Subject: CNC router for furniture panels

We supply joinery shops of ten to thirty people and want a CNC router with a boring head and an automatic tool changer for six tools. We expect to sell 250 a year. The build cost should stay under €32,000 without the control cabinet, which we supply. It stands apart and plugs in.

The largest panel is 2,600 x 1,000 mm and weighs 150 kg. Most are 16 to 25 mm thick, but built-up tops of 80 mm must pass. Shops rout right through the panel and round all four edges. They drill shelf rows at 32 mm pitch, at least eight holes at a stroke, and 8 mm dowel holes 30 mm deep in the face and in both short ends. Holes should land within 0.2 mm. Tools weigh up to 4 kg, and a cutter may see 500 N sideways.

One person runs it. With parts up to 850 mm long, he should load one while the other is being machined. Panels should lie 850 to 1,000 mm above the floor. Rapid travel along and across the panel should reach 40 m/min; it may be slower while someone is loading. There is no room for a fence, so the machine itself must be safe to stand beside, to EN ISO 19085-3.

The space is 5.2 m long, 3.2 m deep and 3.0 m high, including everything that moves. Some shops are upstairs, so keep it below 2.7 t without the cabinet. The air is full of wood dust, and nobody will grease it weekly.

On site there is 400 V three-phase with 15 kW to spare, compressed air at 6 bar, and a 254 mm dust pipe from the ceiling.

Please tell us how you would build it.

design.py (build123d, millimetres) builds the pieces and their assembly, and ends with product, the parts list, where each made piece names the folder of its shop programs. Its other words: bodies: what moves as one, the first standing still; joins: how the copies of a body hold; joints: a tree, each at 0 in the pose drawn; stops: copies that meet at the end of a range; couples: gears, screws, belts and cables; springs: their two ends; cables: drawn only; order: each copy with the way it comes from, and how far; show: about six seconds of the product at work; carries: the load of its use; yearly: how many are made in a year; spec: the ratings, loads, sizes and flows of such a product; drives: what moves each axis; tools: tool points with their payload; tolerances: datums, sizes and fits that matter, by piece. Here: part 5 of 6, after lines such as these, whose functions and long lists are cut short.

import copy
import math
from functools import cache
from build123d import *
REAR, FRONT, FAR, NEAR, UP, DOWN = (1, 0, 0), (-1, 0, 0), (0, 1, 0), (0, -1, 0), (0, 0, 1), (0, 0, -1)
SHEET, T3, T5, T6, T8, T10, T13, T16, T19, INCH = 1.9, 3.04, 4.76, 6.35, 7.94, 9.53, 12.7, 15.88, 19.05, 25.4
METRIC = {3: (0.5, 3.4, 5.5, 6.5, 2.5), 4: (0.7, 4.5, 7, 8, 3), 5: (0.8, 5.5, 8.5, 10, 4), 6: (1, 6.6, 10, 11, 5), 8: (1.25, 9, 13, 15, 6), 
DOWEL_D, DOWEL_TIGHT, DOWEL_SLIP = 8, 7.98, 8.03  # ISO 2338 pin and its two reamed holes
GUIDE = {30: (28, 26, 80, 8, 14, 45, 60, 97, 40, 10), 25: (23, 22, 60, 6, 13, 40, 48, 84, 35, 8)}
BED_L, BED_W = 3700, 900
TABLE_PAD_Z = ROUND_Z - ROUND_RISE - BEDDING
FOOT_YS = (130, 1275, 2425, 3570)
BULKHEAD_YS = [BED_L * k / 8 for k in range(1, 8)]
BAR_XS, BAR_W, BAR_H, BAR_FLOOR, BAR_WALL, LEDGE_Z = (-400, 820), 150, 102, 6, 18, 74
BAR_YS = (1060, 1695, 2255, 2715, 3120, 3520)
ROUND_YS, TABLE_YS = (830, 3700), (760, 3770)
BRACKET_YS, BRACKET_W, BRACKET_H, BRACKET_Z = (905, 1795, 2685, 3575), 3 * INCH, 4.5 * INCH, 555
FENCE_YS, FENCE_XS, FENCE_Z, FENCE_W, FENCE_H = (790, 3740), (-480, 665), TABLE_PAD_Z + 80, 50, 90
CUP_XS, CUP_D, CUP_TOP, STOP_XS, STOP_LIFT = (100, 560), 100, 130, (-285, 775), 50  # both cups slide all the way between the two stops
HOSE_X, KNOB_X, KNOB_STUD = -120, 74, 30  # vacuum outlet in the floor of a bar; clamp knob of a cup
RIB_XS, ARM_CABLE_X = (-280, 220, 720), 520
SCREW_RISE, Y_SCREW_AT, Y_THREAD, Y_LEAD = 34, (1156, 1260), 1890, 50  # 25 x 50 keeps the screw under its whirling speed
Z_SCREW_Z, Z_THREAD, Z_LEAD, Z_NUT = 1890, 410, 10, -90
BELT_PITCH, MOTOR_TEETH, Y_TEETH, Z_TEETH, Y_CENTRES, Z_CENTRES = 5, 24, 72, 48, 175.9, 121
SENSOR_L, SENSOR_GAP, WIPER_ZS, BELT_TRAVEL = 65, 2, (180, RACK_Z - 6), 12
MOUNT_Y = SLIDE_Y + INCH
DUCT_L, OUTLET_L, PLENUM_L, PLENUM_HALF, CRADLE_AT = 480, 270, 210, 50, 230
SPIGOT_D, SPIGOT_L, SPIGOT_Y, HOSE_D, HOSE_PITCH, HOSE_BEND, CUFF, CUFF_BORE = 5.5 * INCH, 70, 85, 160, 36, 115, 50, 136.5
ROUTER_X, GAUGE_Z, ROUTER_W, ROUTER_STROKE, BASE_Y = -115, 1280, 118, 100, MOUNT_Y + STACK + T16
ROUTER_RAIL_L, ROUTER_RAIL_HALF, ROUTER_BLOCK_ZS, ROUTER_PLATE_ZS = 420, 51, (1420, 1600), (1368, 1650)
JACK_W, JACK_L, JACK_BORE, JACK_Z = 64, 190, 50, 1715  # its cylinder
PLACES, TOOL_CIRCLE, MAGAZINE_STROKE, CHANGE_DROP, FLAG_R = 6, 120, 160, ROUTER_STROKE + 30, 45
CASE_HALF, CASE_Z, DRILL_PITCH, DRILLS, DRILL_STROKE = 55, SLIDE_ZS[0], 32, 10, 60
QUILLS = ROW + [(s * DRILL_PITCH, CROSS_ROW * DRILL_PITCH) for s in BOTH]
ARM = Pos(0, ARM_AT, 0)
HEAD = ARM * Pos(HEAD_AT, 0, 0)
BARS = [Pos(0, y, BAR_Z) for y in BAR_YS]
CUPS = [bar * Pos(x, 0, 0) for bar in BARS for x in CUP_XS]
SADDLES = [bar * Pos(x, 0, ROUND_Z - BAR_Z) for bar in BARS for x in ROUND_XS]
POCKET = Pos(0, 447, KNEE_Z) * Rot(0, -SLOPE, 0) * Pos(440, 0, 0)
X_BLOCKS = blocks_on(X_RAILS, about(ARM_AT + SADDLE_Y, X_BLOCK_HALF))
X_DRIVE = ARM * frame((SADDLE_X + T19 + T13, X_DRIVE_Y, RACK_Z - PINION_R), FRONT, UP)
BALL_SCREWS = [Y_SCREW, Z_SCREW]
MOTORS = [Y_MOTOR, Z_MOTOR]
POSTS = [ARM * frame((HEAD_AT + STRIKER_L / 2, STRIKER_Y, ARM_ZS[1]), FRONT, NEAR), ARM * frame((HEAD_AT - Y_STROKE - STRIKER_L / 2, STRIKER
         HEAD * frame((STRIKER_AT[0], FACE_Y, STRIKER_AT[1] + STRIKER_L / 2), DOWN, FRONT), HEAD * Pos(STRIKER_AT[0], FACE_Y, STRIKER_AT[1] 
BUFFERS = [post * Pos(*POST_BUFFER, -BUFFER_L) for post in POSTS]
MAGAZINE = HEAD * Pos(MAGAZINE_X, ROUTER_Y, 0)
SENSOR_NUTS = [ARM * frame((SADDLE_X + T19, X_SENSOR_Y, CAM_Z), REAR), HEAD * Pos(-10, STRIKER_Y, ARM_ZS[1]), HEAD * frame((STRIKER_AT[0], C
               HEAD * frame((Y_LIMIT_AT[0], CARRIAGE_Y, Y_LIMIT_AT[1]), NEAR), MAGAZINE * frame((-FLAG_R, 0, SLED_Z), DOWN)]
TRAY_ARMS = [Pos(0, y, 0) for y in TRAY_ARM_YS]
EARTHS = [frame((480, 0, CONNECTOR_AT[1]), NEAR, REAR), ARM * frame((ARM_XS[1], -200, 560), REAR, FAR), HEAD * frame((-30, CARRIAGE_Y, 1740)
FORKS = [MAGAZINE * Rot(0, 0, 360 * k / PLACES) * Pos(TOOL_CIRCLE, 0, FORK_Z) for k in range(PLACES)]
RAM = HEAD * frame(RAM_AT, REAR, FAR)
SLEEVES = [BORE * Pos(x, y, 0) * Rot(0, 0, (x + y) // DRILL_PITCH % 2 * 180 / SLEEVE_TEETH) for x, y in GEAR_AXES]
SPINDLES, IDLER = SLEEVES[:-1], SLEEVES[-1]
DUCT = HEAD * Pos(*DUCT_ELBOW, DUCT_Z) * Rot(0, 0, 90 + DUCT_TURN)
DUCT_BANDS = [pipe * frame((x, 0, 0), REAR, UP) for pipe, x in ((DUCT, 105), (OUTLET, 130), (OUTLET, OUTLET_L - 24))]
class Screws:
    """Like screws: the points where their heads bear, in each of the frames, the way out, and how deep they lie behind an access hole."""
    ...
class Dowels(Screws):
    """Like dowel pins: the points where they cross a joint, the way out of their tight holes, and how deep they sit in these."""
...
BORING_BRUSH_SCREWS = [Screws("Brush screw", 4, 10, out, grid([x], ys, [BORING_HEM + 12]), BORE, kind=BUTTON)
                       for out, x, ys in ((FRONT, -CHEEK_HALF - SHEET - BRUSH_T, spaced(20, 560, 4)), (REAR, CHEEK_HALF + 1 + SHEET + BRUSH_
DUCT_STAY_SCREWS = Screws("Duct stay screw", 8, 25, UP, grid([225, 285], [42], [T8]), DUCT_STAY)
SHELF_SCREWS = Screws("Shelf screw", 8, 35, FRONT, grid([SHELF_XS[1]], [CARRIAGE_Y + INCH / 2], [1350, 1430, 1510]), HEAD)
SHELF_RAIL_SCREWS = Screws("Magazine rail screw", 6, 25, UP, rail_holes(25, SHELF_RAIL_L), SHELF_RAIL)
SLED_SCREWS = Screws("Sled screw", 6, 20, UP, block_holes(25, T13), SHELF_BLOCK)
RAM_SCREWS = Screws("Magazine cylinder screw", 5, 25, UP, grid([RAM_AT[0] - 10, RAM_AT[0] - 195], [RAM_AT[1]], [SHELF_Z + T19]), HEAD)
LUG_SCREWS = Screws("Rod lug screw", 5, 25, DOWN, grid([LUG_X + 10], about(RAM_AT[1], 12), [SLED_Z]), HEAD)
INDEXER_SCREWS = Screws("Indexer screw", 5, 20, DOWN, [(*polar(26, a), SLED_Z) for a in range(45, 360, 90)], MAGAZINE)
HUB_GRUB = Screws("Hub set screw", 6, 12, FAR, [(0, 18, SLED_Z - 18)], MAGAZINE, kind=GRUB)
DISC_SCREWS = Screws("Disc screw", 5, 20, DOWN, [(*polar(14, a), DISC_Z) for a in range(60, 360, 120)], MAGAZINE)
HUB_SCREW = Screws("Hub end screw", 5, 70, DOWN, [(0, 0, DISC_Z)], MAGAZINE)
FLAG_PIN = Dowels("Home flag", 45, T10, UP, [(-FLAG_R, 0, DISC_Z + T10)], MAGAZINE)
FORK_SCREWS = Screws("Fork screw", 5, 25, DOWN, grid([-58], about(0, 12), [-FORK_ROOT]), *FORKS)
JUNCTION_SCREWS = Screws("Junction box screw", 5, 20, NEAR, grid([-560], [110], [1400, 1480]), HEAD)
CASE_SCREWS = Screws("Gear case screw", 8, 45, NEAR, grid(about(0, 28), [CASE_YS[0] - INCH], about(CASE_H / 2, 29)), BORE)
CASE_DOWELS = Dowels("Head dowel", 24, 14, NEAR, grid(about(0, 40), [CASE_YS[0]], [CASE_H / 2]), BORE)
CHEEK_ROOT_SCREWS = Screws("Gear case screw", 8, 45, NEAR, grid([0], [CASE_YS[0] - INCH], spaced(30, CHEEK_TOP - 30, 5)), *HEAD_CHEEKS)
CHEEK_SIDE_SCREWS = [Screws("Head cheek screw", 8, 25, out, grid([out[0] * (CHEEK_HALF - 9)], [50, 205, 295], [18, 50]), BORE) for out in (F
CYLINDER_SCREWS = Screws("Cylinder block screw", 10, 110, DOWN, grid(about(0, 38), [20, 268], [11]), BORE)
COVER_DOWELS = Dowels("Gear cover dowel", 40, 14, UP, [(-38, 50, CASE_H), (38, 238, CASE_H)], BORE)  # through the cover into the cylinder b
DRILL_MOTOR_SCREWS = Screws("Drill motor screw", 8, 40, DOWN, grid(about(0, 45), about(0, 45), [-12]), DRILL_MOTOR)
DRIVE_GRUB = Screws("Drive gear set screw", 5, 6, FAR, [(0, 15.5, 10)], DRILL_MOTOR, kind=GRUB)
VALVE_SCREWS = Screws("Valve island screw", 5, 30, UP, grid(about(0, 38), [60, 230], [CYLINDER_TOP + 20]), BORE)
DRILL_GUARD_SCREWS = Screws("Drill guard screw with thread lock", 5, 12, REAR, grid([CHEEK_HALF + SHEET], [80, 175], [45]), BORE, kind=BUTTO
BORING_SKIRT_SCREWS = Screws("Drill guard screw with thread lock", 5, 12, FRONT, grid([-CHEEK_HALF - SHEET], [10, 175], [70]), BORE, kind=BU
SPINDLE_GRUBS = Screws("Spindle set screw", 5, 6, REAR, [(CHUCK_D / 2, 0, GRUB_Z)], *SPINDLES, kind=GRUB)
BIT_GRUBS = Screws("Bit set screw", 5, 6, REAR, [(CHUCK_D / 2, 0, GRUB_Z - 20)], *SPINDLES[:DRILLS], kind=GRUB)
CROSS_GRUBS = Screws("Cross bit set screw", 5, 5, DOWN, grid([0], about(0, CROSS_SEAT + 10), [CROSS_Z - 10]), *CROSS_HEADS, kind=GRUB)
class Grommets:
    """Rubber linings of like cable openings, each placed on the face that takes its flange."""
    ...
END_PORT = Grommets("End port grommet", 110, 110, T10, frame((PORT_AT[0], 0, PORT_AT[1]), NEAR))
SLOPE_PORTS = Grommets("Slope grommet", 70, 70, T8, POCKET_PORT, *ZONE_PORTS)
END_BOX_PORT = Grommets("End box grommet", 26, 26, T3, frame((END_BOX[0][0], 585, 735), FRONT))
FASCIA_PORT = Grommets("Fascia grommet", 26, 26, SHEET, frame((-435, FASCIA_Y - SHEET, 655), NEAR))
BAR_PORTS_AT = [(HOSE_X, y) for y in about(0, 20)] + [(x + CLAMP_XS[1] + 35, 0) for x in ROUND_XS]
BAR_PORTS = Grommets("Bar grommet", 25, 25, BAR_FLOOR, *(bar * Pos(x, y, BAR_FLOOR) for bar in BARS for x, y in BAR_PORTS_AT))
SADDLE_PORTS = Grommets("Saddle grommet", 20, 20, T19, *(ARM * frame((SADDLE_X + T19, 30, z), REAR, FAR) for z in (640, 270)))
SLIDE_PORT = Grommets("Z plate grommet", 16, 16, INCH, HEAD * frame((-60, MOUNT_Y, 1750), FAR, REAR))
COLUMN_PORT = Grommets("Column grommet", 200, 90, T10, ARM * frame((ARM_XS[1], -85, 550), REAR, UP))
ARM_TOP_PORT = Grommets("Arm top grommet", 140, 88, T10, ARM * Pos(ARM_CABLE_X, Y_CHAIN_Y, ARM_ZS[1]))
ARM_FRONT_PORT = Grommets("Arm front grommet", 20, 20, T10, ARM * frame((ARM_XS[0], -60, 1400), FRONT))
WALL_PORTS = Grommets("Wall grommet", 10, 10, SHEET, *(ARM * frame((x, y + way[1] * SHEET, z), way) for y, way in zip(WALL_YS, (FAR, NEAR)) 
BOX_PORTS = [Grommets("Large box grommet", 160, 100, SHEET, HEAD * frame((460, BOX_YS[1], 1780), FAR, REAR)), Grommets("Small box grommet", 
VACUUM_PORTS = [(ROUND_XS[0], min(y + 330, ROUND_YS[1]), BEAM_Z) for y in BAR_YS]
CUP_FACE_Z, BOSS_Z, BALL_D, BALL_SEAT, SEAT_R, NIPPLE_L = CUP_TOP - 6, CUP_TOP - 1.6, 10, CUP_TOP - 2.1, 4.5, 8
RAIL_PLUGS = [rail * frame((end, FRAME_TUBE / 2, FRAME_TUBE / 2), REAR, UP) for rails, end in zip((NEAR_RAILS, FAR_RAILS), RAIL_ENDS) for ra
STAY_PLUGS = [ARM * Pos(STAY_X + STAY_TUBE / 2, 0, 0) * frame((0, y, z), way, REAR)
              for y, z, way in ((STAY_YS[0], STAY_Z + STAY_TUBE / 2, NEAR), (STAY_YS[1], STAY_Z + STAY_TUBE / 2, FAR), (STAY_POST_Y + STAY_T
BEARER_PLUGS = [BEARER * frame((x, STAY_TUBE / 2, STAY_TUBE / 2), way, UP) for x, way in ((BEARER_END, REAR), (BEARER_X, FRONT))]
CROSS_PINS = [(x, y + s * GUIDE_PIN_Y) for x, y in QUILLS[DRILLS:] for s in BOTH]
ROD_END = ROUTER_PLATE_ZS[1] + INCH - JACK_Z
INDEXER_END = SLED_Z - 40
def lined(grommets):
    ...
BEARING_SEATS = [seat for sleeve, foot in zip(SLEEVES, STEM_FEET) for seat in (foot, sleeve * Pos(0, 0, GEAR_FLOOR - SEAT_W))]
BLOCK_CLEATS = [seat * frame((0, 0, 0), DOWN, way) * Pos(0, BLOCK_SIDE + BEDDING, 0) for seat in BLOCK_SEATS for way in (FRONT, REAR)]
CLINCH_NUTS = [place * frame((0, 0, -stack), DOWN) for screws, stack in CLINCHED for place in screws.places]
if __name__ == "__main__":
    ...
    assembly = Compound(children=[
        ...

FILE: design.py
        *lined(BOX_PORTS[1]),  # Small box grommet
    ])


# ---------------------------------------------------------------- pieces

WHITE, DARK, BLACK, STEEL, ALU = "#e9eaea paint", "#2b2e36 paint", "#1d1f26 rubber", "steel", "aluminium"


def made(material, finish, names, **more):
    return {name: {"folder": name.lower().replace(" ", "_"), "material": material, "finish": finish, **more} for name in names.split(", ")}


def bought(names, what, finish=None, grams=None, **more):
    words = {"bought": what, "finish": finish, "grams": grams, **more}
    return {name: {k: v for k, v in words.items() if v} for name in names.split(", ")}


def thread(d, start, end, male=False, pitch=None):
    return {"male": male, "d": d, "pitch": pitch or METRIC[d][0], "from": list(start), "to": list(end)}


def threads(screws, start, end, origin=None):
    """The tapped holes of a bought part, from and to so far under the screws' heads."""
    return [thread(screws.d, (p * Pos(0, 0, -start)).position, (p * Pos(0, 0, -end)).position) for p in screws.seen(origin)]


def block_threads(size):
    return [thread(GUIDE[size][3], p, (*p[:2], p[2] - GUIDE[size][9])) for p in block_holes(size, 0)]


CORD_STUD = [thread(6, (0, 0, 0), (0, 0, -T8), True)]
REDUCER, ROUTER_UNIT, INDEXER = "planetary gearbox 120, 10:1", "router spindle motor ISO 30, 7.5 kW 18000 rpm 400 V, air cooled, with encoder and clamp sensors", "servo gearmotor 60 with encoder, 200 W, planetary 50:1"
CROSS_UNIT = "double-ended angle drill head, bevel gearbox 1:1"
X_SERVO = "AC servo motor 130, 2 kW 7 N m 400 V, with encoder and 12 N m brake"
Y_SERVO = Z_SERVO = "AC servo motor 80, 1 kW 3.2 N m 400 V, with encoder and 4 N m brake"
DRILL_MOTOR_UNIT = "three-phase motor 2.2 kW 2900 rpm 400 V"
Y_SCREW_UNIT, Z_SCREW_UNIT = f"ball screw 25 x {Y_LEAD} with nut", f"ball screw 25 x {Z_LEAD} with nut"
STOP_UNIT, RAM_UNIT = "pneumatic stopper cylinder, bore 32, stroke 50, 6 bar, spring return", "pneumatic cylinder, bore 25, stroke 160, 6 bar, with reed switches"
LIFT_UNIT = "compact pneumatic cylinder, bore 32, stroke 50, 6 bar, spring return, with reed switch"
JACK_UNIT = f"pneumatic cylinder, bore {JACK_BORE}, stroke {ROUTER_STROKE}, 6 bar, cushioned, with blocking valves and reed switches"
NUT_THREAD = [thread(20, (0, 0, 28), (0, 0, 42), True, 1)]

PIECES = {
    **made("mild steel S235", WHITE, "Bed front near, Bed front far, Bed back, Bed end near, Bed end far, Bulkhead, Sill, X rail pad, Rack pad, Tray arm, Pocket cleat, Table bracket, Front beam, Front beam far, Beam cap, "
           "Front guide pad, Rear guide pad, End box, End box plate, End box wall, Pump tray, Buffer plate, X saddle, X shoe, Arm side near, Arm side far, Arm top, Arm belly, Arm front, Arm rib, Column front, Column back, "
           "Top rail pad, Side rail pad, Tow bracket, Guard rail near, Guard rail far, Guard cross tube, Stay beam, Stay post, Curtain strip, Tower post, Tower top, Tower gusset, Chain bracket, Chain lug, "
           "Shelf, Shelf flange, Shelf upright, Tail housing, Buffer post, Home cam, Guard lug, Bumper post, Bumper rail, Curtain bar, Saddle rib, Shoe gusset, Cleat, Guard bearer"),
    **made("steel DC01", WHITE, "Rail cover, Chain tray, Pocket cover, Pocket end, Fascia, Fascia end, Guard wall near, Guard wall far, Drill guard, Hood skirt, Router hood top, Boring hood top, Boring skirt, Boring skirt wall, Pump hatch"),
    **made("steel DC01", DARK, "Belt guard, Belt guard end, Belt guard back, Rack wiper, Nose apron, Nose grating, Head box, Head box front, Head box rear, Head box lid, Plenum back, Plenum half, Plenum front, Edge bracket, Belt window cover"),
    **made("steel DC01", "#4b4e55 paint", "Nose hood"),
    **made("mild steel S235", DARK, "Collector pipe, Spigot, Router duct, Hood duct, Router duct sleeve, Boring duct sleeve, Duct stay, Duct link, Cradle"),
    **made("mild steel S235", "zinc steel", "Collector outlet, Cup clamp"),
    **made("mild steel S235", "blackened steel", "X drive plate, Y motor plate, Z motor plate, Bearing housing, Bearing cap, Nut bracket, Striker, Tension lug, Router lug, Router stop"),
    **made("steel C45", STEEL, "Rack, Pinion"),
    **made("alloy steel 42CrMo4", STEEL, "Drill sleeve, Idler gear, Drive gear, Drive key"),
    **made("hardened shaft steel", STEEL, "Drill spindle"),
    **made("free-cutting steel 11SMnPb30", "blackened steel", "Drill chuck"),
    **made("brass C360", "brass", "Drill piston"),
    **made("aluminium 6063-T6", "#a9a8a6 aluminium", "Bar, Side stop"),
    **made("aluminium 5052-H32", ALU, "Bar end"),
    **made("aluminium 6061-T6", WHITE, "Carriage plate, Carriage top, Carriage cheek"),
    **made("aluminium 6061-T6", ALU, "Fascia spacer, Guard spacer, Belt case, Saddle, Cup carrier, Cup body, Z plate, Z riser, Sled, Rod lug, Disc hub, Tool disc, Gear case, Gear cover, Cylinder block, "
           "Router plate, Head cheek front, Head cheek rear"),
    **made("phenolic laminate", "#5a3d2c plastic", "Bar strip"),
    **made("acetal (POM)", "black plastic", "Tool fork"),
    **made("rubber NBR", "#a4581c rubber", "Cup face"),
    **made("rubber", "#c09a68 rubber", "Curtain"),
    **made("foam", BLACK, "Nose pad near, Nose pad far, Wedge pad near, Wedge pad far, Corner cushion near, Corner cushion far, Nose cushion"),
    **made("PC", "clear", "Nose window, Apron window"),
    **made("FR4", "green plastic", "Valve board"),
    **bought("Levelling foot", "levelling foot M24 x 120, pad 80", "zinc steel", 1100, threads=[thread(24, (0, 0, 28), (0, 0, 135), True, 3)]),
    **bought("Foot nut", "ISO4032 M24"),
    **bought("Vacuum pump", "rotary vane vacuum pump 90 m3/h, 2.2 kW 400 V, with inlet filter, two 3/2 release valves and two vacuum switches", "grey paint", 80000, threads=threads(PUMP_SCREWS, T6, 26)),
    **bought("X rail bedding, Y rail bedding, Rack bedding, Round guide bedding, X block bedding, Housing bedding, Tail bedding", "steel-filled epoxy resin for machine seats", "#55585e plastic", material="resin"),
    **bought("X rail", "profile rail size 30, 3700 long", STEEL, 16500),
    **bought("Y rail", "profile rail size 25, 1920 long", STEEL, 6200),
    **bought("Z rail", "profile rail size 25, 660 long", STEEL, 2100),
    **bought("Router rail", "profile rail size 25, 420 long", STEEL, 1350),
    **bought("Magazine rail", "profile rail size 25, 360 long", STEEL, 1150),
    **bought("X block", "profile rail block size 30, preloaded, with wipers and grease nipple", STEEL, 880, threads=block_threads(30)),
    **bought("Y block, Z block, Magazine block", "profile rail block size 25, preloaded, with wipers and grease nipple", STEEL, 510, threads=block_threads(25)),
    **bought("Round guide", "supported round rail, hardened shaft 30, 2870 long", "chrome", 21000),
    **bought("Ball bushing", "open linear ball bushing 30 x 40 x 50", STEEL, 95),
    **bought("Shaft clamp", "clamping element for a 30 shaft, 1200 N, shut by springs, opened by air at 6 bar", "blackened steel", 1100, threads=threads(CLAMP_SCREWS, 16, 28)),
    **bought("Release valve", "3/2 push button air valve", "black plastic", 60, threads=threads(RELEASE_SCREWS, SHEET, 12)),
    **bought("X buffer", "cellular polyurethane buffer 70 x 70 with M12 stud", BLACK, 250, material="rubber", threads=[thread(12, (0, 0, 0), (0, 0, -15), True, 1.75)]),
    **bought("Buffer", "cellular polyurethane buffer 40 x 50 with M8 stud", BLACK, 60, material="rubber", threads=[thread(8, (0, 0, 0), (0, 0, -15), True)]),
    **bought("Home switch", "inductive proximity switch M12, range 4, 24 V", "chrome", 30, threads=[thread(12, (0, 0, 0), (0, 0, -SENSOR_L), True, 1)]),
    **bought("Switch nut", "lock nut M12 x 1", "chrome", 4, threads=[thread(12, (0, 0, 0), (0, 0, 4), pitch=1)]),
    **bought("Earth lug", "crimp ring terminal 6 mm2 for M6, tinned copper", "zinc steel", 3, material="copper"),
    **bought("Clinch nut", "CLINCH M4"),
    **{g.name: {"bought": f"rubber cable bushing for an opening {g.long} x {g.wide}", "finish": BLACK, "material": "rubber"} for g in Grommets.sets},
    **bought("X energy chain, X chain end", "energy chain 40 x 120, R155, 2.2 m, with separators, end brackets and strain relief combs", "black plastic", material="PA6"),
    **bought("Y energy chain, Y chain end", "energy chain 40 x 96, R150, 1.6 m, with separators, end brackets and strain relief combs", "black plastic", material="PA6"),
    **bought("Z energy chain, Z chain end", "energy chain 40 x 76, R125, 1.1 m, with separators, end brackets and strain relief combs", "black plastic", material="PA6"),
    **bought("Cord stop switch", "rope-pull emergency stop switch, 2 NC, 24 V", "#3d4650 plastic", 600),
    **bought("Cord eye", "eye bolt M6", "blackened steel", 25, threads=CORD_STUD),
    **bought("Cord marker", "rope guide with disc, M6 stud", "#7a1e22 plastic", 70, threads=CORD_STUD),
    **bought("Base connector", "heavy duty modular connector, size 24B, 400 V 40 A and signals, keyed", "dark grey paint", 450),
    **bought("Air regulator", "air filter regulator G1/2 with gauge, dump valve 24 V 2 W and pressure switch", "black plastic", 950),
    **bought("Button panel", "panel of six push buttons, 24 V", "#a3a7b3 plastic", 600),
    **bought("Beam nipple, Cup nipple", "hose nipple M12 x 1.5", "brass", 22, threads=[thread(12, (0, 0, 0), (0, 0, NIPPLE_L), True, 1.5)]),
    **bought("Inlet nipple", "hose nipple M24 x 1.5 for hose 25", "brass", 110, threads=[thread(24, (0, 0, 0), (0, 0, NIPPLE_L), True, 1.5)]),
    **bought("Table valves", "manifold of six 3/2 solenoid valves 24 V 2 W, with silencer", "black plastic", 750),
    **bought("Grip", "bow handle, 82 centres, M5 inserts", "black plastic", 30, threads=threads(GRIP_SCREWS, SHEET, 14)),
    **bought("Lock knob", "star knob 40 with M8 x 30 stud", "black plastic", 35, threads=[thread(8, (0, 0, 0), (0, 0, -KNOB_STUD), True)]),
    **bought("Valve ball", "BALL 10"),
    **bought("Valve spring", "compression spring, wire 0.8, outside 8, 14 coils, free length 50", STEEL, 1, material="spring steel"),
    **bought("Drill spring", "compression spring, wire 2, outside 24, 19 coils, free length 164", STEEL, 32, material="spring steel"),
    **bought("Stop cylinder", STOP_UNIT, ALU, 380, threads=threads(STOP_SCREWS, BAR_FLOOR, 20)),
    **bought("Stop pin", STOP_UNIT, "chrome", 290),
    **bought("Side stop cylinder", LIFT_UNIT, ALU, 260),
    **bought("Side stop rod", LIFT_UNIT, "chrome", 190, threads=[thread(10, (0, 0, FENCE_Z - TABLE_PAD_Z), (0, 0, FENCE_Z - TABLE_PAD_Z - 24))]),
    **bought("X reducer case", REDUCER, "blackened steel", 5500, threads=threads(REDUCER_SCREWS, T13, 32) + threads(X_MOTOR_SCREWS, 12, 32, X_DRIVE)),
    **bought("X reducer output", REDUCER, STEEL, 2000),
    **bought("X reducer input", REDUCER, STEEL, 500),
    **bought("X servo", X_SERVO, "black paint", 8600),
    **bought("X servo rotor", X_SERVO, STEEL, 2800),
    **bought("Y servo", Y_SERVO, "black paint", 3500),
    **bought("Y servo rotor", Y_SERVO, STEEL, 1100),
    **bought("Z servo", Z_SERVO, ALU, 3500),
    **bought("Z servo rotor", Z_SERVO, STEEL, 1100),
    **bought("Y ball screw", Y_SCREW_UNIT, STEEL, 6900, threads=NUT_THREAD),
    **bought("Z ball screw", Z_SCREW_UNIT, STEEL, 1700, threads=NUT_THREAD),
    **bought("Y ball nut", Y_SCREW_UNIT, STEEL, 750),
    **bought("Z ball nut", Z_SCREW_UNIT, STEEL, 750),
    **bought("Thrust bearing inner, Thrust bearing outer", "angular contact ball bearing pair 7204 2RS DB, sealed and greased for life, 20 x 47 x 28", STEEL, 110),
    **bought("Lock nut", "precision lock nut M20 x 1", "blackened steel", 45, threads=[thread(20, (0, 0, 28), (0, 0, 41), pitch=1)]),
    **bought("Tail bearing inner, Tail bearing outer", "BEARING 6203"),
    **bought("Sleeve bearing inner, Sleeve bearing outer", "BEARING 6803"),
    **bought("Piston bearing inner, Piston bearing outer", "BEARING 608"),
    **bought("Spindle circlip", "circlip DIN 471, 8 x 0.8", "blackened steel", 0.2, flexible=True),
    **bought("Tail circlip, Sleeve circlip", "circlip DIN 471, 17 x 1", "blackened steel", 1, flexible=True),
    **bought("Y pulley", f"toothed pulley 5M, {Y_TEETH} teeth, keyed", ALU, 500, threads=[thread(4, (0, 7.5, 4), (0, 16, 4))]),
    **bought("Z pulley", f"toothed pulley 5M, {Z_TEETH} teeth, keyed", ALU, 220, threads=[thread(4, (0, 7.5, 4), (0, 16, 4))]),
    **bought("Motor pulley", f"toothed pulley 5M, {MOTOR_TEETH} teeth, flanged, keyed", STEEL, 120, threads=[thread(4, (0, 9.5, 4), (0, 15.5, 4))]),
    **bought("Y belt", "toothed belt 600-5M-15", BLACK, 36, material="rubber"),
    **bought("Z belt", "toothed belt 425-5M-15", BLACK, 26, material="rubber"),
    **bought("Safety edge", "safety bumper 52 x 125, 1100 long, 24 V", BLACK, 1900, material="rubber"),
    **bought("Contact strip", "safety switching mat, cut to shape, 855 x 630, 24 V", BLACK, 2600, material="rubber"),
    **bought("Wedge mat", "safety switching mat, cut to shape, 640 x 295, 24 V", BLACK, 900, material="rubber"),
    **bought("Cushion mat", "safety switching mat, cut to shape, 690 x 320, 24 V", BLACK, 500, material="rubber"),
    **bought("Rail plug", "ribbed plug for square tube 31.75", "black plastic", 6, material="LDPE"),
    **bought("Stay plug", "ribbed plug for square tube 50.8", "black plastic", 14, material="LDPE"),
    **bought("Oiler", "automatic grease dispenser with five-way distributor", "black plastic", 600),
    **bought("Board standoff", "STANDOFF M3x10"),
    **bought("Router hose", "ribbed PU dust hose 140, 1.3 m", "#c4a074 rubber", 1500, material="TPU"),
    **bought("Boring hose", "ribbed PU dust hose 140, 2 m", "#c4a074 rubber", 2300, material="TPU"),
    **bought("Hose clip", "worm drive hose clip 140-160", "stainless steel", 50),
    **bought("Duct band", "duct clamp ring 254", "zinc steel", 250),
    **bought("Duct wiper", "felt strip 2 x 20", "#8d8a84 plastic", 6, material="felt"),
    **bought("Junction box", "terminal box 140 x 100 x 55 with glands and terminal block, 400 V", "light grey plastic", 350, threads=threads(JUNCTION_SCREWS, T13, 24)),
    **bought("Magazine cylinder", RAM_UNIT, ALU, 520, threads=threads(RAM_SCREWS, T19, T19 + 9, RAM)),
    **bought("Magazine rod", RAM_UNIT, "chrome", 150, threads=[thread(8, (0, 0, 25), (0, 0, 43), True)]),
    **bought("Indexer", INDEXER, "black paint", 2000, threads=threads(INDEXER_SCREWS, T13, 24)),
    **bought("Indexer shaft", INDEXER, STEEL, 350, threads=[thread(HUB_SCREW.d, (0, 0, INDEXER_END), (0, 0, INDEXER_END + 18))]),
    **bought("Tool holder, Cutter", "preset tool: ISO 30 collet chuck ER32 with pull stud and carbide router cutter 12", STEEL),
    **bought("Router", ROUTER_UNIT, ALU, 21000, threads=threads(HOOD_SCREWS, T3, 16)),
    **bought("Router shaft", ROUTER_UNIT, STEEL, 6000),
    **bought("Router cylinder", JACK_UNIT, ALU, 1300),
    **bought("Router rod", JACK_UNIT, "chrome", 600, threads=[thread(16, (0, 0, ROD_END), (0, 0, ROD_END - 22), True, 1.5)]),
    **bought("Brush", "strip brush, 95 trim, 1 m, bent to the hood", "#d8d4cc plastic", 550, material="PA6"),
    **bought("Boring brush", "strip brush, 95 trim, 1.1 m, bent to the hood", "#d8d4cc plastic", 600, material="PA6"),
    **bought("Valve island", "valve island with port seals, thirteen 3/2 solenoid valves and two 5/2, 24 V 0.4 W", "black plastic", 2200),
    **bought("Drill motor", DRILL_MOTOR_UNIT, "grey paint", 8500),
    **bought("Drill motor rotor", DRILL_MOTOR_UNIT, STEEL, 3000),
    **bought("Piston seal", "ORING 24x2"),
    **bought("Breather", "sintered breather M6", "brass", 4, threads=[thread(6, (0, 0, 0), (0, 0, -5), True)]),
    **bought("Grease nipple", "grease nipple DIN 71412 M6", "zinc steel", 3, threads=[thread(6, (0, 0, 0), (0, 0, -5), True)]),
    **bought("Case plug", "closing plug for a 26 bore", "black plastic", 2, material="LDPE"),
    **bought("Guide bush", "oiled plain bush 12 x 16 x 25", "brass", 15, material="sintered bronze"),
    **bought("Right hand bit", "dowel drill 8 x 70, shank 10, right hand", "blackened steel", 28),
    **bought("Left hand bit", "dowel drill 8 x 70, shank 10, left hand", "#d9541e paint", 28),
    **bought("Cross head", CROSS_UNIT, ALU, 600),
    **bought("Cross head input", CROSS_UNIT, STEEL, 130, threads=threads(SPINDLE_GRUBS, 0, 5)),
    **bought("Cross head output", CROSS_UNIT, STEEL, 170, threads=threads(CROSS_GRUBS, 0, 5)),
    **{s.name: {"bought": f"{s.kind} M{s.d}x{s.length}"} for s in Screws.sets},
    **{d.name: {"bought": f"ISO2338 {DOWEL_D}x{d.length}"} for d in Dowels.sets},
}
PIECES["Cup body"]["threads"] = [thread(20, (0, 0, LEDGE_Z), (0, 0, LEDGE_Z + T13 - 3), True, 1.5), thread(12, (0, 0, LEDGE_Z), (0, 0, LEDGE_Z + 12), pitch=1.5)]
PIECES["Cup carrier"]["threads"] = [thread(20, (0, 0, LEDGE_Z), (0, 0, LEDGE_Z + T13), pitch=1.5)]
PIECES["Router lug"]["threads"] = [thread(16, *((ROUTER_X, MOUNT_Y + JACK_W / 2, ROUTER_PLATE_ZS[1] + z) for z in (INCH, 0)), pitch=1.5)]
for name, origin, nut, wall in zip(("X saddle", "Arm top", "Carriage plate", "Carriage plate", "Sled"), (ARM, ARM, HEAD, HEAD, MAGAZINE), SENSOR_NUTS, (T19, T10, INCH, INCH, T13)):
    PIECES[name].setdefault("threads", []).append(thread(12, *((origin.inverse() * nut * Pos(0, 0, z)).position for z in (0, -wall)), pitch=1))


# ---------------------------------------------------------------- order of assembly, and what moves as one

BODIES = {"bed": []}
TABLE, ROW_OF_DRILLS = range(1, len(BARS) + 1), range(1, len(QUILLS) + 1)
PANEL_NUTS, LID_NUTS, BRUSH_NUTS, BORING_NUTS, EDGE_NUTS = range(1, 5), range(5, 11), range(11, 19), range(19, 25), range(25, 33)


def n(names, *numbers):
    """Copies of pieces: n("Sill, Rack", 1, 2)."""
    return [f"{name}-{k}" for name in names.split(", ") for k in numbers or (1,)]


def every(name, places):
    return n(name, *range(1, len(places) + 1))


def at(place, *offset):
    return [round(c, 3) for c in (place * Pos(*offset or (0, 0, 0))).position]


def axis(place, way=UP):
    return [round(c, 6) for c in (place * Pos(*way)).position - place.position]


def put(body, copies, way=None, travel=None, **more):
    """One step; body is a name, or one name for each copy."""
    for name, owner in zip(copies, [body] * len(copies) if isinstance(body, str) else body):
        BODIES.setdefault(owner, []).append(name)
    return [{"put": copies, **({"from": list(way), "travel": travel} if way else {}), **more}]


def each(body, way, travel, copies):
    """A step for each of the copies."""
    return [step for name in copies for step in put(body, [name], way, travel)]


def group(name, way, travel, *steps, first=()):
    """Built on the bench, then put in as one; first: the moves that free it from its place, if its way isn't straight."""
    way_in = {"path": [*first, [travel * c for c in way]]} if first else {"from": list(way), "travel": travel}
    return [{"group": name, "steps": [step for some in steps for step in some]}, {"put": [f"@{name}"], **way_in}]


def drive_in(body, screws, *frames):
    """The screws in the given frames (counted from 1; all, if none is given)."""
    ways, count = {}, len(screws.own)
    for k, place in enumerate(screws.places):
        if not frames or k // count + 1 in frames:
            ways.setdefault(tuple(axis(place)), []).append(screws.copies[k])
    return [step for way, names in ways.items() for step in put(body, names, way, screws.length + screws.deep + 1)]


def push_on(body, name, places, travel, *numbers):
    """Copies that come along the axes of their own places (all, if none is given)."""
    return [step for k in numbers or range(1, len(places) + 1) for step in put(body, n(name, k), axis(places[k - 1]), travel)]


def line(body, grommets, *numbers):
    return push_on(body, grommets.name, grommets.places, grommets.wall + 1, *numbers)


def clinch_in(body, *numbers):
    return push_on(body, "Clinch nut", CLINCH_NUTS, 3, *numbers)


def switch_steps(body, k, way):
    return put(body, n("Home switch", k), way, SENSOR_L) + push_on(body, "Switch nut", SENSOR_NUTS, 20, k)


def earth_steps(body, k):
    return push_on(body, "Earth lug", EARTHS, 5, k) + drive_in(body, EARTH_SCREWS, k)


def cast(body, copies):
    return put(body, copies, in_place="poured")


def pin_in(body, dowels):
    return put(body, dowels.copies, axis(dowels.places[0]), dowels.seated + 1)


def back(way):
    return [-c for c in way]


def cup_steps(body, k):
    return group(f"cup {k}", REAR, BAR_XS[1] - CUP_XS[(k - 1) % 2] + 60,
                 put(body, n("Cup body", k)), put(body, n("Cup face", k), UP, 10), put(body, n("Cup carrier", k), DOWN, 15), put(body, n("Valve ball", k), DOWN, 60),
                 put(body, n("Valve spring", k), DOWN, 50), put(body, n("Cup nipple", k), DOWN, 12), put(body, n("Cup clamp", k), DOWN, 20), put(body, n("Lock knob", k), UP, KNOB_STUD + 1))


def saddle_steps(body, k):
    return group(f"saddle {k}", DOWN, 20, put(body, n("Saddle", k)), put(body, n("Ball bushing", 2 * k - 1), NEAR, 62), put(body, n("Ball bushing", 2 * k), FAR, 62))


def stop_steps(body, k):
    return put([body, f"stop {k}"], n("Stop cylinder, Stop pin", k), UP, 110) + drive_in(body, STOP_SCREWS, k)


def bar_steps(k):
    body, pair = f"bar {k}", (2 * k - 1, 2 * k)
    return group(body, FAR, ROUND_YS[1] - BAR_YS[k - 1] + 160,
                 put(body, n("Bar", k)), put(body, n("Bar strip", *pair), UP, 20), line(body, BAR_PORTS, *range(4 * k - 3, 4 * k + 1)), *(saddle_steps(body, j) for j in pair), drive_in(body, SADDLE_SCREWS, *pair),
                 stop_steps(body, pair[0]), put(body, n("Shaft clamp", *pair), DOWN, 40), drive_in(body, CLAMP_SCREWS, *pair), *(cup_steps(body, j) for j in pair), stop_steps(body, pair[1]),
                 group(f"bar end {k}", FRONT, 30, put(body, n("Bar end", k)), put(body, n("Grip", k), FRONT, 10), drive_in(body, GRIP_SCREWS, k)), drive_in(body, BAR_END_SCREWS, k),
                 put(body, n("Release valve", k), path=[[10, 0, 0], [0, 0, 80]]), drive_in(body, RELEASE_SCREWS, k))


def ball_screw_steps(name, k, fixed, moved):
    """The screw with its nut and both bearings, set against the face that carries it."""
    spun, out, length = f"{name} screw", axis(BALL_SCREWS[k - 1]), (Y_THREAD, Z_THREAD)[k - 1]
    return group(f"{name} screw set", FAR, 40,
                 put([spun, moved], n(f"{name} ball screw, {name} ball nut")), put(moved, n("Nut bracket", k), back(out), length), drive_in(moved, NUT_SCREWS, k),
                 group(f"{name} thrust bearing", out, 100, put(fixed, n("Bearing housing", k)), put([spun, fixed], n("Thrust bearing inner, Thrust bearing outer", k), out, 30),
                       put(fixed, n("Bearing cap", k), out, 10), drive_in(fixed, CAP_SCREWS, k)),
                 put(spun, n("Lock nut", k), out, 60), put(spun, n(f"{name} pulley"), out, 30), drive_in(spun, PULLEY_GRUBS, k),
                 put([spun, fixed], n("Tail bearing inner, Tail bearing outer", k), back(out), 20), put(spun, n("Tail circlip", k), back(out), 8), put(fixed, n("Tail housing", k), back(out), 30)
                 ) + drive_in(fixed, HOUSING_SCREWS, k) + drive_in(fixed, TAIL_SCREWS, k)


def servo_steps(name, k, fixed, way, travel):
    spun, out = f"{name} rotor", axis(MOTORS[k - 1])
    return group(f"{name} drive", way, travel, put(fixed, n(f"{name} motor plate")), put([fixed, spun], n(f"{name} servo, {name} servo rotor"), back(out), 45), drive_in(fixed, MOTOR_SCREWS, k),
                 put(spun, n("Motor pulley", k), out, 30), drive_in(spun, MOTOR_GRUBS, k))


def chain_steps(name, fixed, moved, screws, path=None):
    """path: the way in of the screws at the moving end, if it isn't straight."""
    last = put(moved, n(screws.name, 3, 4), path=path) if path else drive_in(moved, screws, 2)
    return put([f"{name} chain loop", fixed, moved], n(f"{name} energy chain") + n(f"{name} chain end", 1, 2), in_place="threaded") + drive_in(fixed, screws, 1) + last


def post_steps(body, k):
    return group(f"buffer post {k}", axis(POSTS[k - 1], FAR), 20, put(body, n("Buffer post", k)), push_on(body, "Buffer", BUFFERS, 16, k)) + drive_in(body, POST_SCREWS, k)


def side_stop_steps(k):
    body, pair = f"side stop {k}", (2 * k - 1, 2 * k)
    return ([step for j in pair for step in put(["bed", body], n("Side stop cylinder, Side stop rod", j), UP, 130)] + drive_in("bed", LIFT_SCREWS, *pair)
            + put(body, n("Side stop", k), UP, 130) + drive_in(body, FENCE_SCREWS, *pair))


def sleeve_bearing(body, number, travel):
    return put([body, "slide"], n("Sleeve bearing inner, Sleeve bearing outer", number), DOWN, travel)


def quill_steps(k):
    """Both bearings are pressed on by their inner rings; the outer rings slip into the case."""
    sleeve = f"sleeve {k}"
    return group(f"quill {k}", UP, 130, put(sleeve, n("Drill sleeve", k)), sleeve_bearing(sleeve, 2 * k, 62), put(f"spindle {k}", n("Drill spindle", k), UP, 125),
                 put(sleeve, n("Drive key", k), axis(SPINDLES[k - 1], REAR), 12)) + sleeve_bearing(sleeve, 2 * k - 1, 45)


def piston_steps(k):
    piston, spindle = f"piston {k}", f"spindle {k}"
    return (put("slide", n("Drill spring", k), UP, 150) + put([spindle, piston], n("Piston bearing inner, Piston bearing outer", k), UP, 25) + put(spindle, n("Spindle circlip", k), UP, 20)
            + group(piston, UP, 25, put(piston, n("Drill piston", k)), put(piston, n("Piston seal", k), UP, 10)))


def bit(k):
    return n("Right hand bit" if k % 2 else "Left hand bit", (k + 1) // 2)


def chuck_steps(k):
    body = f"spindle {k}"
    return put(body, n("Drill chuck", k), DOWN, 25) + drive_in(body, SPINDLE_GRUBS, k) + put(body, bit(k), DOWN, 25) + drive_in(body, BIT_GRUBS, k)


def cross_head_steps(k):
    spindle, shaft = f"spindle {DRILLS + k}", f"cross shaft {k}"
    return (put([f"cross head {k}", spindle, shaft], n("Cross head, Cross head input, Cross head output", k), DOWN, 130) + drive_in(spindle, SPINDLE_GRUBS, DRILLS + k)
            + put(shaft, bit(DRILLS + 2 * k - 1), NEAR, 25) + put(shaft, bit(DRILLS + 2 * k), FAR, 25) + drive_in(shaft, CROSS_GRUBS, k))


SLOPE_UP = axis(POCKET)
GEAR_BODIES = [f"sleeve {k}" for k in ROW_OF_DRILLS] + ["idler"]

BED_STEPS = [
    put("bed", n("Sill")), put("bed", every("Bulkhead", BULKHEAD_YS), UP, 20), put("bed", n("Sill", 2), DOWN, 20), each("bed", REAR, 240, n("Bed back", 1, 2)), each("bed", UP, 640, n("Bed front near, Bed front far")),
    put("bed", n("Bed end near"), NEAR, 20), put("bed", n("Bed end far"), FAR, 20), put("bed", n("X rail pad"), UP, 80), put("bed", n("X rail pad", 2) + n("Rack pad") + n("Home cam", 1, 2), REAR, 20),
    put("bed", n("Pocket cleat", 1, 2), SLOPE_UP, 20), put("bed", every("Table bracket", BRACKET_YS), UP, 150), each("bed", FRONT, 110, n("Front beam") + n("Beam cap", 3) + n("Front beam far")), put("bed", n("Beam cap"), NEAR, 10),
    put("bed", n("Beam cap", 2), FAR, 10), put("bed", n("Front guide pad, Rear guide pad"), UP, 20), put("bed", n("End box"), UP, 200), put("bed", n("End box wall"), REAR, 10), put("bed", n("End box plate"), NEAR, 10),
    *(group(f"foot {k}", DOWN, 80, put("bed", n("Levelling foot", k)), put("bed", n("Foot nut", k), UP, 100)) for k in range(1, 2 * len(FOOT_YS) + 1)),
    group("pump drawer", FAR, 400, put("bed", n("Pump tray")), put("bed", n("Pump hatch"), FAR, 10), put("bed", n("Vacuum pump"), UP, 10), drive_in("bed", PUMP_SCREWS)), drive_in("bed", HATCH_SCREWS),
    line("bed", END_PORT), line("bed", SLOPE_PORTS), line("bed", END_BOX_PORT), earth_steps("bed", 1), put("bed", n("Table valves"), SLOPE_UP, 40), drive_in("bed", TABLE_VALVE_SCREWS),
    cast("bed", n("X rail bedding, Round guide bedding", 1, 2) + n("Rack bedding")),
    put("bed", n("X rail"), UP, 60), put("bed", n("X rail", 2), REAR, 20), drive_in("bed", X_RAIL_SCREWS), put("arm", n("X block", 1, 3), FAR, 960), put("arm", n("X block", 2, 4), FAR, 600),
    put("bed", n("Rack"), REAR, 20), drive_in("bed", RACK_SCREWS),
    group("pocket", SLOPE_UP, 50, put("bed", n("Pocket cover")), put("bed", n("Pocket end", 1, 2), back(SLOPE_UP), 60)), *(drive_in("bed", screws) for screws in POCKET_SCREWS),
    put("bed", n("Cord stop switch, Cord marker") + n("Cord eye", 1, 2, 3), FRONT, 15), drive_in("bed", SWITCH_SCREWS),
    put("bed", every("Beam nipple", VACUUM_PORTS), DOWN, 12), put("bed", n("Inlet nipple", 1, 2), REAR, 12),
    put("bed", every("Fascia spacer", FASCIA_SCREWS.places), FRONT, 10),
    *(group(f"fascia {k}", FRONT, 80, put("bed", n("Fascia", k)), clinch_in("bed", *PANEL_NUTS[2 * k - 2:2 * k]), put("bed", n("Fascia end", k), way, 10),
            put("bed", n("Button panel", k), FRONT, 50), drive_in("bed", PANEL_SCREWS, k)) for k, way in ((1, NEAR), (2, FAR))),
    drive_in("bed", FASCIA_SCREWS), line("bed", FASCIA_PORT),
]
TABLE_STEPS = [
    put("bed", n("Round guide", 1, 2), UP, 80), drive_in("bed", ROUND_SCREWS), *(bar_steps(k) for k in TABLE),
    side_stop_steps(1), side_stop_steps(2),
]
ARM_STEPS = [
    group("arm", UP, 850, put("arm", n("Arm side far")), each("arm", NEAR, 20, n("Arm belly, Column front, Column back")), put("arm", every("Arm rib", RIB_XS) + n("Arm front"), UP, 460), put("arm", n("Arm top"), UP, 20),
          put("arm", n("Arm side near"), NEAR, 20), each("arm", FRONT, 250, n("X saddle, X shoe")), put("arm", n("Top rail pad"), UP, 10), put("arm", n("Side rail pad") + n("Home cam", 3), FAR, 10),
          put("arm", n("Saddle rib"), REAR, 110), push_on("arm", "Cleat", BLOCK_CLEATS, 20), put("arm", n("Shoe gusset"), NEAR, 60), put("arm", n("Shoe gusset", 2), FAR, 60),
          cast("arm", every("X block bedding", X_BLOCKS) + n("Y rail bedding", 1, 2) + n("Housing bedding, Tail bedding")),
          first=([0, -130, 0], [20, 0, 0])),  # let down beside its blocks, which then slide in between their cleats
    drive_in("arm", SHOE_SCREWS), *(put("arm", n("Rack wiper", k), way, 10) + drive_in("arm", WIPER_SCREWS[k - 1]) for k, way in ((1, NEAR), (2, FAR))),
    drive_in("arm", EYE_SCREWS), line("arm", SADDLE_PORTS), put("arm", n("Oiler", 2), FAR, 10), drive_in("arm", OILER_SCREWS, 2),
    line("arm", COLUMN_PORT), line("arm", ARM_TOP_PORT), line("arm", ARM_FRONT_PORT), earth_steps("arm", 2), switch_steps("arm", 1, REAR), switch_steps("arm", 2, UP),
    group("X drive", REAR, 80, put(["arm", "pinion", "X rotor"], n("X reducer case, X reducer output, X reducer input")), put("arm", n("X drive plate"), FRONT, 70), drive_in("arm", REDUCER_SCREWS),
          put("pinion", n("Pinion"), FRONT, 45), drive_in("pinion", PINION_GRUB), put(["arm", "X rotor"], n("X servo, X servo rotor"), REAR, 55), drive_in("arm", X_MOTOR_SCREWS)),
    drive_in("arm", DRIVE_PLATE_SCREWS), put("bed", n("Rail cover"), NEAR, BED_L / 2 + 70), put("bed", n("Rail cover", 2), FAR, BED_L / 2 + 130), drive_in("bed", COVER_SCREWS),
    group("near buffer", NEAR, 80, put("bed", n("Buffer plate")), put("bed", n("X buffer"), FAR, 16)),
    group("far buffer", FAR, 80, put("bed", n("Buffer plate", 2)), put("bed", n("X buffer", 2), NEAR, 16)), *(drive_in("bed", screws) for screws in BUFFER_PLATE_SCREWS),
    put("bed", n("Base connector, Air regulator"), NEAR, 30), drive_in("bed", CONNECTOR_SCREWS), drive_in("bed", REGULATOR_SCREWS),
    put("bed", every("Tray arm", TRAY_ARMS), REAR, 60), drive_in("bed", TRAY_ARM_SCREWS),
    put("bed", n("Chain tray"), UP, 20), drive_in("bed", TRAY_SCREWS), put("arm", n("Tow bracket"), REAR, 20), drive_in("arm", TOW_SCREWS),
    chain_steps("X", "bed", "arm", X_CHAIN_SCREWS),
    put("arm", n("Y rail"), UP, 20), put("arm", n("Y rail", 2), FAR, 20), drive_in("arm", Y_RAIL_SCREWS), put("carriage", n("Y block", 1, 3), REAR, 440), put("carriage", n("Y block", 2, 4), REAR, 160),
    ball_screw_steps("Y", 1, "arm", "carriage"), servo_steps("Y", 1, "arm", REAR, 220), drive_in("arm", Y_MOTOR_PLATE_SCREWS), put("arm", n("Y belt"), in_place="wound"),
    put("arm", n("Belt guard back"), FAR, 60), drive_in("arm", BELT_BACK_SCREWS),
    group("belt guard", REAR, 60, put("arm", n("Belt guard")), put("arm", n("Belt guard end"), NEAR, 10), put("arm", n("Belt guard end", 2), FAR, 10)), drive_in("arm", BELT_GUARD_SCREWS), post_steps("arm", 1), post_steps("arm", 2),
]
CARRIAGE_STEPS = [
    group("carriage", UP, 540, put("carriage", n("Carriage plate")), put("carriage", n("Carriage top"), NEAR, 10), drive_in("carriage", TOP_SCREWS), put("carriage", n("Carriage cheek"), FRONT, 30),
          drive_in("carriage", CHEEK_SCREWS), drive_in("carriage", CHEEK_FOOT_SCREWS), put("carriage", n("Striker"), DOWN, 10), drive_in("carriage", STRIKER_SCREWS, 1),
          put("carriage", n("Oiler"), FRONT, 10), drive_in("carriage", OILER_SCREWS, 1), switch_steps("carriage", 3, NEAR), switch_steps("carriage", 4, FAR), earth_steps("carriage", 3)),
    drive_in("carriage", Y_BLOCK_SCREWS), drive_in("carriage", NUT_BRACKET_SCREWS, 1),
    put("carriage", n("Z rail", 1, 2), FAR, 20), drive_in("carriage", Z_RAIL_SCREWS), put("slide", n("Z block", 1, 3), UP, 380), put("slide", n("Z block", 2, 4), UP, 120),
    ball_screw_steps("Z", 2, "carriage", "slide"), post_steps("carriage", 3), post_steps("carriage", 4),
    put("carriage", n("Belt case"), UP, 50), servo_steps("Z", 2, "carriage", UP, 50), put("carriage", n("Z belt"), in_place="wound"),
    put("carriage", n("Tension lug"), FAR, 10), drive_in("carriage", TENSION_LUG_SCREWS), drive_in("carriage", TENSION_SCREW), drive_in("carriage", BELT_CASE_SCREWS), drive_in("carriage", BELT_LID_SCREWS),
    put("carriage", n("Belt window cover"), FRONT, 10), drive_in("carriage", BELT_COVER_SCREWS),
    chain_steps("Y", "arm", "carriage", Y_CHAIN_SCREWS),
    group("head box", UP, 320, put("carriage", n("Head box")), put("carriage", n("Head box front"), FRONT, 10), put("carriage", n("Head box rear"), REAR, 10), put("carriage", n("Board standoff", 1, 2, 3, 4), FAR, 12),
          *(put("carriage", n("Clinch nut", k), path=[[0, 4, 0], [0, 0, 40 if k % 2 else -40], [0, -20, 0]]) for k in LID_NUTS), *(line("carriage", port) for port in BOX_PORTS)),
    put("carriage", BOX_SCREWS.copies, path=[[0, 0, 55], [0, -160, 0]]), put("carriage", n("Valve board"), NEAR, 170), drive_in("carriage", BOARD_SCREWS), put("carriage", n("Head box lid"), NEAR, 10), drive_in("carriage", LID_SCREWS),
]
BORING_STEPS = [
    put("slide", n("Gear case")), put("slide", every("Guide bush", CROSS_PINS) + n("Grease nipple"), DOWN, 27), put("slide", n("Breather"), FAR, 6), pin_in("slide", CASE_DOWELS), pin_in("slide", COVER_DOWELS),
    *(quill_steps(k) for k in ROW_OF_DRILLS), group("idler", UP, 230, put("idler", n("Idler gear")), sleeve_bearing("idler", len(BEARING_SEATS), 50)), sleeve_bearing("idler", len(BEARING_SEATS) - 1, 60),
    put(GEAR_BODIES, every("Sleeve circlip", SLEEVES), DOWN, 55), put("slide", n("Case plug", 1, 2), DOWN, 8),
    put("slide", n("Gear cover"), UP, 150), *(piston_steps(k) for k in ROW_OF_DRILLS), put("slide", n("Cylinder block"), UP, 150), drive_in("slide", CYLINDER_SCREWS),
    put("slide", n("Valve island"), UP, 10), drive_in("slide", VALVE_SCREWS),
    group("drill drive", UP, 250, put(["slide", "drill rotor"], n("Drill motor, Drill motor rotor")), put("drill rotor", n("Drive gear"), DOWN, 30), drive_in("drill rotor", DRIVE_GRUB)),
    drive_in("slide", DRILL_MOTOR_SCREWS), *(chuck_steps(k) for k in range(1, DRILLS + 1)), cross_head_steps(1), cross_head_steps(2),
    put("slide", n("Head cheek front"), FRONT, 10), put("slide", n("Head cheek rear"), REAR, 10), *(drive_in("slide", screws) for screws in CHEEK_SIDE_SCREWS),
    put("slide", n("Drill guard") + n("Oiler", 3), REAR, 20), drive_in("slide", DRILL_GUARD_SCREWS), drive_in("slide", OILER_SCREWS, 3),
    group("boring hood", FAR, 480, put("slide", n("Boring hood top")), each("slide", DOWN, 10, n("Boring skirt, Boring skirt wall")), put("slide", n("Hood duct"), UP, 10), clinch_in("slide", *BORING_NUTS),
          put("slide", n("Boring brush"), DOWN, 30), *(drive_in("slide", screws) for screws in BORING_BRUSH_SCREWS)),
    drive_in("slide", BORING_HOOD_SCREWS), drive_in("slide", BORING_SKIRT_SCREWS),
]
SLIDE_STEPS = [
    group("slide", FAR, 120, put("slide", n("Z plate")), put("slide", n("Z riser", 1, 2) + n("Striker", 2), NEAR, 10), drive_in("slide", STRIKER_SCREWS, 2), line("slide", SLIDE_PORT),
          group("boring head", FAR, 20, *BORING_STEPS), drive_in("slide", CASE_SCREWS), drive_in("slide", CHEEK_ROOT_SCREWS)),
    put("slide", Z_BLOCK_SCREWS.copies, path=[[0, 60, 0], [0, 0, 900]]), drive_in("slide", NUT_BRACKET_SCREWS, 2),
    put("slide", n("Router rail", 1, 2) + n("Router stop"), FAR, 20), drive_in("slide", ROUTER_RAIL_SCREWS), drive_in("slide", ROUTER_STOP_SCREWS),
    put("router", n("Z block", 5, 7), DOWN, 410), put("router", n("Z block", 6, 8), DOWN, 220),
    group("router plate", FAR, 60, put("router", n("Router plate")), pin_in("router", ROUTER_DOWELS), put("router", n("Router lug"), UP, 10), drive_in("router", ROUTER_LUG_SCREWS)), drive_in("router", ROUTER_BLOCK_SCREWS),
    put(["slide", "router"], n("Router cylinder, Router rod"), UP, 25), drive_in("slide", JACK_SCREWS),
    put(["router", "router shaft"], n("Router, Router shaft"), FAR, 480), drive_in("router", ROUTER_SCREWS),
    group("router hood", DOWN, 100, put("router", n("Router hood top")), each("router", DOWN, 10, n("Hood skirt", 1, 2)), put("router", n("Router duct"), UP, 10), clinch_in("router", *BRUSH_NUTS),
          put("router", n("Brush"), DOWN, 30), drive_in("router", BRUSH_SCREWS)),
    put("router", HOOD_SCREWS.copies, DOWN, 200), put("router shaft", n("Tool holder, Cutter"), DOWN, 170),
]
MAGAZINE_STEPS = [
    group("magazine", FRONT, 60, put("carriage", n("Shelf")), put("carriage", n("Shelf flange"), REAR, 10), put("carriage", n("Shelf upright"), UP, 10),
          put("carriage", n("Magazine rail"), DOWN, 10), drive_in("carriage", SHELF_RAIL_SCREWS), put("sled", n("Magazine block"), FRONT, 320),
          group("magazine cylinder", DOWN, 50, put(["carriage", "sled"], n("Magazine cylinder, Magazine rod")), put("sled", n("Rod lug"), REAR, 22)), drive_in("carriage", RAM_SCREWS),
          group("sled", DOWN, 200, put("sled", n("Sled")), put(["sled", "disc"], n("Indexer, Indexer shaft"), UP, 60), drive_in("sled", INDEXER_SCREWS), switch_steps("sled", 5, DOWN)),
          drive_in("sled", SLED_SCREWS), drive_in("sled", LUG_SCREWS),
          put("disc", n("Disc hub"), DOWN, 40), drive_in("disc", HUB_GRUB),
          group("disc", DOWN, 20, put("disc", n("Tool disc")), pin_in("disc", FLAG_PIN), each("disc", DOWN, 10, every("Tool fork", FORKS)), drive_in("disc", FORK_SCREWS)), drive_in("disc", DISC_SCREWS), drive_in("disc", HUB_SCREW),
          *(put("disc", n("Tool holder, Cutter", k), axis(FORKS[k - 1], REAR), 45) for k in range(2, PLACES + 1)),
          put("carriage", n("Junction box"), FAR, 10), drive_in("carriage", JUNCTION_SCREWS)),
    drive_in("carriage", SHELF_SCREWS),
    group("duct sleeves", UP, 470, put("carriage", n("Router duct sleeve")), each("carriage", UP, 320, n("Duct stay, Duct link, Boring duct sleeve")), put("carriage", n("Duct wiper", 1, 2), DOWN, 22)),
    drive_in("carriage", DUCT_STAY_SCREWS),
]
TOWER_STEPS = [
    group("tower", UP, 580, put("carriage", n("Tower top")), put("carriage", n("Tower post", 1, 2), DOWN, 10), put("carriage", n("Tower gusset", 1, 2), FAR, 100), put("carriage", n("Chain bracket"), FAR, 10)),
    *(drive_in("carriage", screws) for screws in TOWER_SCREWS), put("slide", n("Chain lug"), REAR, 20), drive_in("slide", CHAIN_LUG_SCREWS), chain_steps("Z", "carriage", "slide", Z_CHAIN_SCREWS, [[120, 0, 0], [0, 900, 0]]),
    group("collector", UP, 20, put("carriage", n("Collector pipe")), put("carriage", n("Collector outlet"), NEAR, 150), push_on("carriage", "Duct band", DUCT_BANDS, DUCT_L), put("carriage", n("Cradle"), DOWN, 60),
          each("carriage", axis(DUCT, REAR), 20, n("Plenum back") + n("Plenum half", 1, 2) + n("Plenum front") + n("Spigot", 1, 2))),
    drive_in("carriage", CRADLE_SCREWS), put("carriage", n("Hose clip", 3, 4), UP, CUFF),
    put("carriage", n("Hose clip", 1, 2), axis(DUCT, REAR), CUFF), put("carriage", n("Router hose"), in_place="threaded"), put("carriage", n("Boring hose"), in_place="threaded"),
]
GUARD_STEPS = [
    group("stay", REAR, 120, put("arm", n("Stay beam")), put("arm", n("Stay post"), UP, 10), *(put("arm", n("Stay plug", k), axis(place), 15) for k, place in enumerate(STAY_PLUGS, 1))),
    drive_in("arm", STAY_SCREWS), put("arm", every("Guard spacer", GUARD_SCREWS.places), NEAR, 20),
    group("guard", FRONT, 2600, put("arm", n("Guard wall near")), put("arm", n("Guard rail near", 1, 2), FAR, 10), put("arm", n("Guard lug", 1, 2), FAR, 10), each("arm", FAR, 50, n("Guard cross tube, Nose apron, Nose hood")),
          put("arm", n("Guard rail far", 1, 2), FAR, 50), put("arm", n("Guard wall far"), FAR, 10), each("arm", REAR, 300, n("Cleat", 9, 10) + n("Guard bearer, Nose grating")),
          *(each("arm", way, 20, n("Curtain bar, Bumper post, Bumper rail", k)) for k, way in ((1, FAR), (2, NEAR))),
          put("arm", n("Nose window"), REAR, 300), put("arm", n("Apron window"), path=[[15, 0, 0], [0, 0, -300]]), put("arm", n("Rail plug", 1, 2, 3, 4), REAR, 15), put("arm", n("Nose cushion"), FRONT, 30),
          put("arm", n("Stay plug", 4), REAR, 15), put("arm", n("Stay plug", 5), path=[[-15, 0, 0], [0, 0, -300]]),
          *(each("arm", way, 20, n("Curtain", 2 * k - 1, 2 * k) + n("Curtain strip", k)) for k, way in ((1, FAR), (2, NEAR))), drive_in("arm", CURTAIN_SCREWS), line("arm", WALL_PORTS), clinch_in("arm", *EDGE_NUTS)),
    drive_in("arm", BEARER_SCREWS), drive_in("arm", GUARD_SCREWS), drive_in("arm", GUARD_LUG_SCREWS), drive_in("arm", STAY_POST_SCREWS),
    *(each("arm", way, 30, n("Contact strip, Wedge mat, Cushion mat, Safety edge", k) + n("Edge bracket", 2 * k - 1, 2 * k)) for k, way in ((1, NEAR), (2, FAR))), drive_in("arm", EDGE_SCREWS),
    *(each("arm", way, 30, n(f"Corner cushion {side}, Nose pad {side}, Wedge pad {side}")) for side, way in (("near", NEAR), ("far", FAR))),
]
ORDER = [step for steps in BED_STEPS + ARM_STEPS + TABLE_STEPS + CARRIAGE_STEPS + SLIDE_STEPS + MAGAZINE_STEPS + TOWER_STEPS + GUARD_STEPS for step in steps]


# ---------------------------------------------------------------- joins

def joined(how, piece, others):
    return [[piece, other, how] for other in others]


def paired(how, firsts, seconds):
    return [[a, b, how] for a, b in zip(firsts, seconds)]


WELDS = {
    "Bed front near-1": n("Bed front far, Bed back, Bed end near, Sill, Rear guide pad") + n("Bulkhead", 1, 2, 3, 4) + n("Pocket cleat, Table bracket", 1, 2),
    "Bed front far-1": n("Bed end far, Sill, Rear guide pad") + n("Bed back", 2) + n("Bulkhead", 4, 5, 6, 7) + n("Table bracket", 3, 4),
    "Bed back-1": n("Bed end near, Rack pad") + n("Bed back, Sill", 2) + n("Bulkhead", 1, 2, 3, 4) + n("X rail pad", 1, 2) + n("Home cam"),
    "Bed back-2": n("Bed end far, Rack pad") + n("Sill, Home cam", 2) + n("Bulkhead", 4, 5, 6, 7) + n("X rail pad", 1, 2),
    "Front beam-1": n("Table bracket", 1, 2, 3) + n("Beam cap", 1, 3) + n("Front guide pad, End box"), "Front beam far-1": n("Table bracket", 4) + n("Beam cap", 2, 3) + n("Front guide pad"),
    "End box plate-1": n("End box, End box wall"), "Pocket cover-1": n("Pocket end", 1, 2), "Fascia-1": n("Fascia end"), "Fascia-2": n("Fascia end", 2),
    "Pump tray-1": n("Pump hatch"), "Belt guard-1": n("Belt guard end", 1, 2), "Guard rail near-1": n("Guard lug"), "Guard rail near-2": n("Guard lug", 2),
    "Arm side far-1": n("Arm top, Arm belly, Arm front, Column front, Column back, X saddle, Saddle rib, Side rail pad") + n("Home cam", 3) + every("Arm rib", RIB_XS),
    "Arm side near-1": n("Arm top, Arm belly, Arm front, Column front, Column back, X saddle, Saddle rib") + every("Arm rib", RIB_XS),
    "Arm top-1": n("Top rail pad"), "X saddle-1": n("X shoe, Column front, Saddle rib") + n("Shoe gusset", 1, 2) + n("Cleat", 5, 6, 7, 8), "X shoe-1": n("Shoe gusset", 1, 2) + n("Cleat", 1, 2, 3, 4),
    "Stay beam-1": n("Stay post"), **dict.fromkeys(n("Cleat", 9, 10), n("Guard cross tube, Guard bearer")),
    "Guard wall near-1": n("Guard rail near", 1, 2) + n("Nose hood, Nose apron, Curtain bar, Bumper post, Bumper rail"),
    "Guard wall far-1": n("Guard rail far", 1, 2) + n("Nose hood, Nose apron") + n("Curtain bar, Bumper post, Bumper rail", 2),
    **{f"Bumper post-{k}": n("Curtain bar, Bumper rail", k) for k in (1, 2)},
    "Guard cross tube-1": n("Guard rail near, Guard rail far, Nose apron, Nose grating"),
    "Tower top-1": n("Tower post, Tower gusset", 1, 2), "Tower post-1": n("Tower gusset"), "Tower post-2": n("Tower gusset", 2) + n("Chain bracket"), "Head box-1": n("Head box front, Head box rear"),
    "Collector pipe-1": n("Collector outlet, Cradle, Plenum back"), "Plenum back-1": n("Plenum half", 1, 2), "Plenum front-1": n("Plenum half, Spigot", 1, 2),
    "Shelf flange-1": n("Shelf, Shelf upright"), "Shelf-1": n("Shelf upright"), "Router hood top-1": n("Hood skirt", 1, 2) + n("Router duct"),
    "Boring hood top-1": n("Boring skirt, Boring skirt wall, Hood duct"), "Router duct sleeve-1": n("Duct stay, Duct link"), "Boring duct sleeve-1": n("Duct link"),
}
LINED = {
    END_PORT: n("Bed end near"), SLOPE_PORTS: 2 * n("Bed front near") + n("Bed front far"), END_BOX_PORT: n("End box"), FASCIA_PORT: n("Fascia end"), BAR_PORTS: [f"Bar-{k}" for k in TABLE for _ in BAR_PORTS_AT],
    SADDLE_PORTS: 2 * n("X saddle"), SLIDE_PORT: n("Z plate"),
    COLUMN_PORT: n("Column back"), ARM_TOP_PORT: n("Arm top"), ARM_FRONT_PORT: n("Arm front"), WALL_PORTS: 4 * n("Guard wall near") + 4 * n("Guard wall far"), **dict.fromkeys(BOX_PORTS, n("Head box")),
}
JOINS = [
    *(join for piece, others in WELDS.items() for join in joined("weld", piece, others)),
    *(join for k in TABLE for join in joined("glue", f"Bar-{k}", n("Bar strip", 2 * k - 1, 2 * k))), *paired("glue", every("Cup body", CUPS), every("Cup face", CUPS)),
    *(join for k in range(1, len(SADDLES) + 1) for join in joined("glue", f"Saddle-{k}", n("Ball bushing", 2 * k - 1, 2 * k))),
    *paired("glue", n("Nose hood, Nose apron, Nose apron"), n("Nose window, Apron window, Nose cushion")),
    *(join for k, side in ((1, "near"), (2, "far")) for join in joined("glue", f"Guard wall {side}-1", n("Contact strip, Wedge mat, Cushion mat, Safety edge", k))
      + paired("glue", n("Contact strip, Wedge mat, Cushion mat", k), n(f"Nose pad {side}, Wedge pad {side}, Corner cushion {side}"))),
    *paired("glue", n("X rail pad", 1, 2) + n("Front guide pad, Rear guide pad, Top rail pad, Side rail pad, Rack pad, Arm side far, Arm side far") + 2 * n("X shoe") + 2 * n("X saddle"),
            n("X rail bedding, Round guide bedding, Y rail bedding", 1, 2) + n("Rack bedding, Housing bedding, Tail bedding") + every("X block bedding", X_BLOCKS)),
    *paired("glue", n("Router duct sleeve, Boring duct sleeve"), n("Duct wiper", 1, 2)),
    *paired("press", n("Guard rail near, Guard rail far", 1, 2) + 2 * n("Stay beam") + n("Stay post") + 2 * n("Guard bearer"), every("Rail plug", RAIL_PLUGS) + every("Stay plug", STAY_PLUGS + BEARER_PLUGS)),
    *(join for grommets, walls in LINED.items() for join in paired("press", walls, every(grommets.name, walls))),
    *joined("press", "Head box-1", n("Board standoff", 1, 2, 3, 4) + n("Clinch nut", *LID_NUTS)),
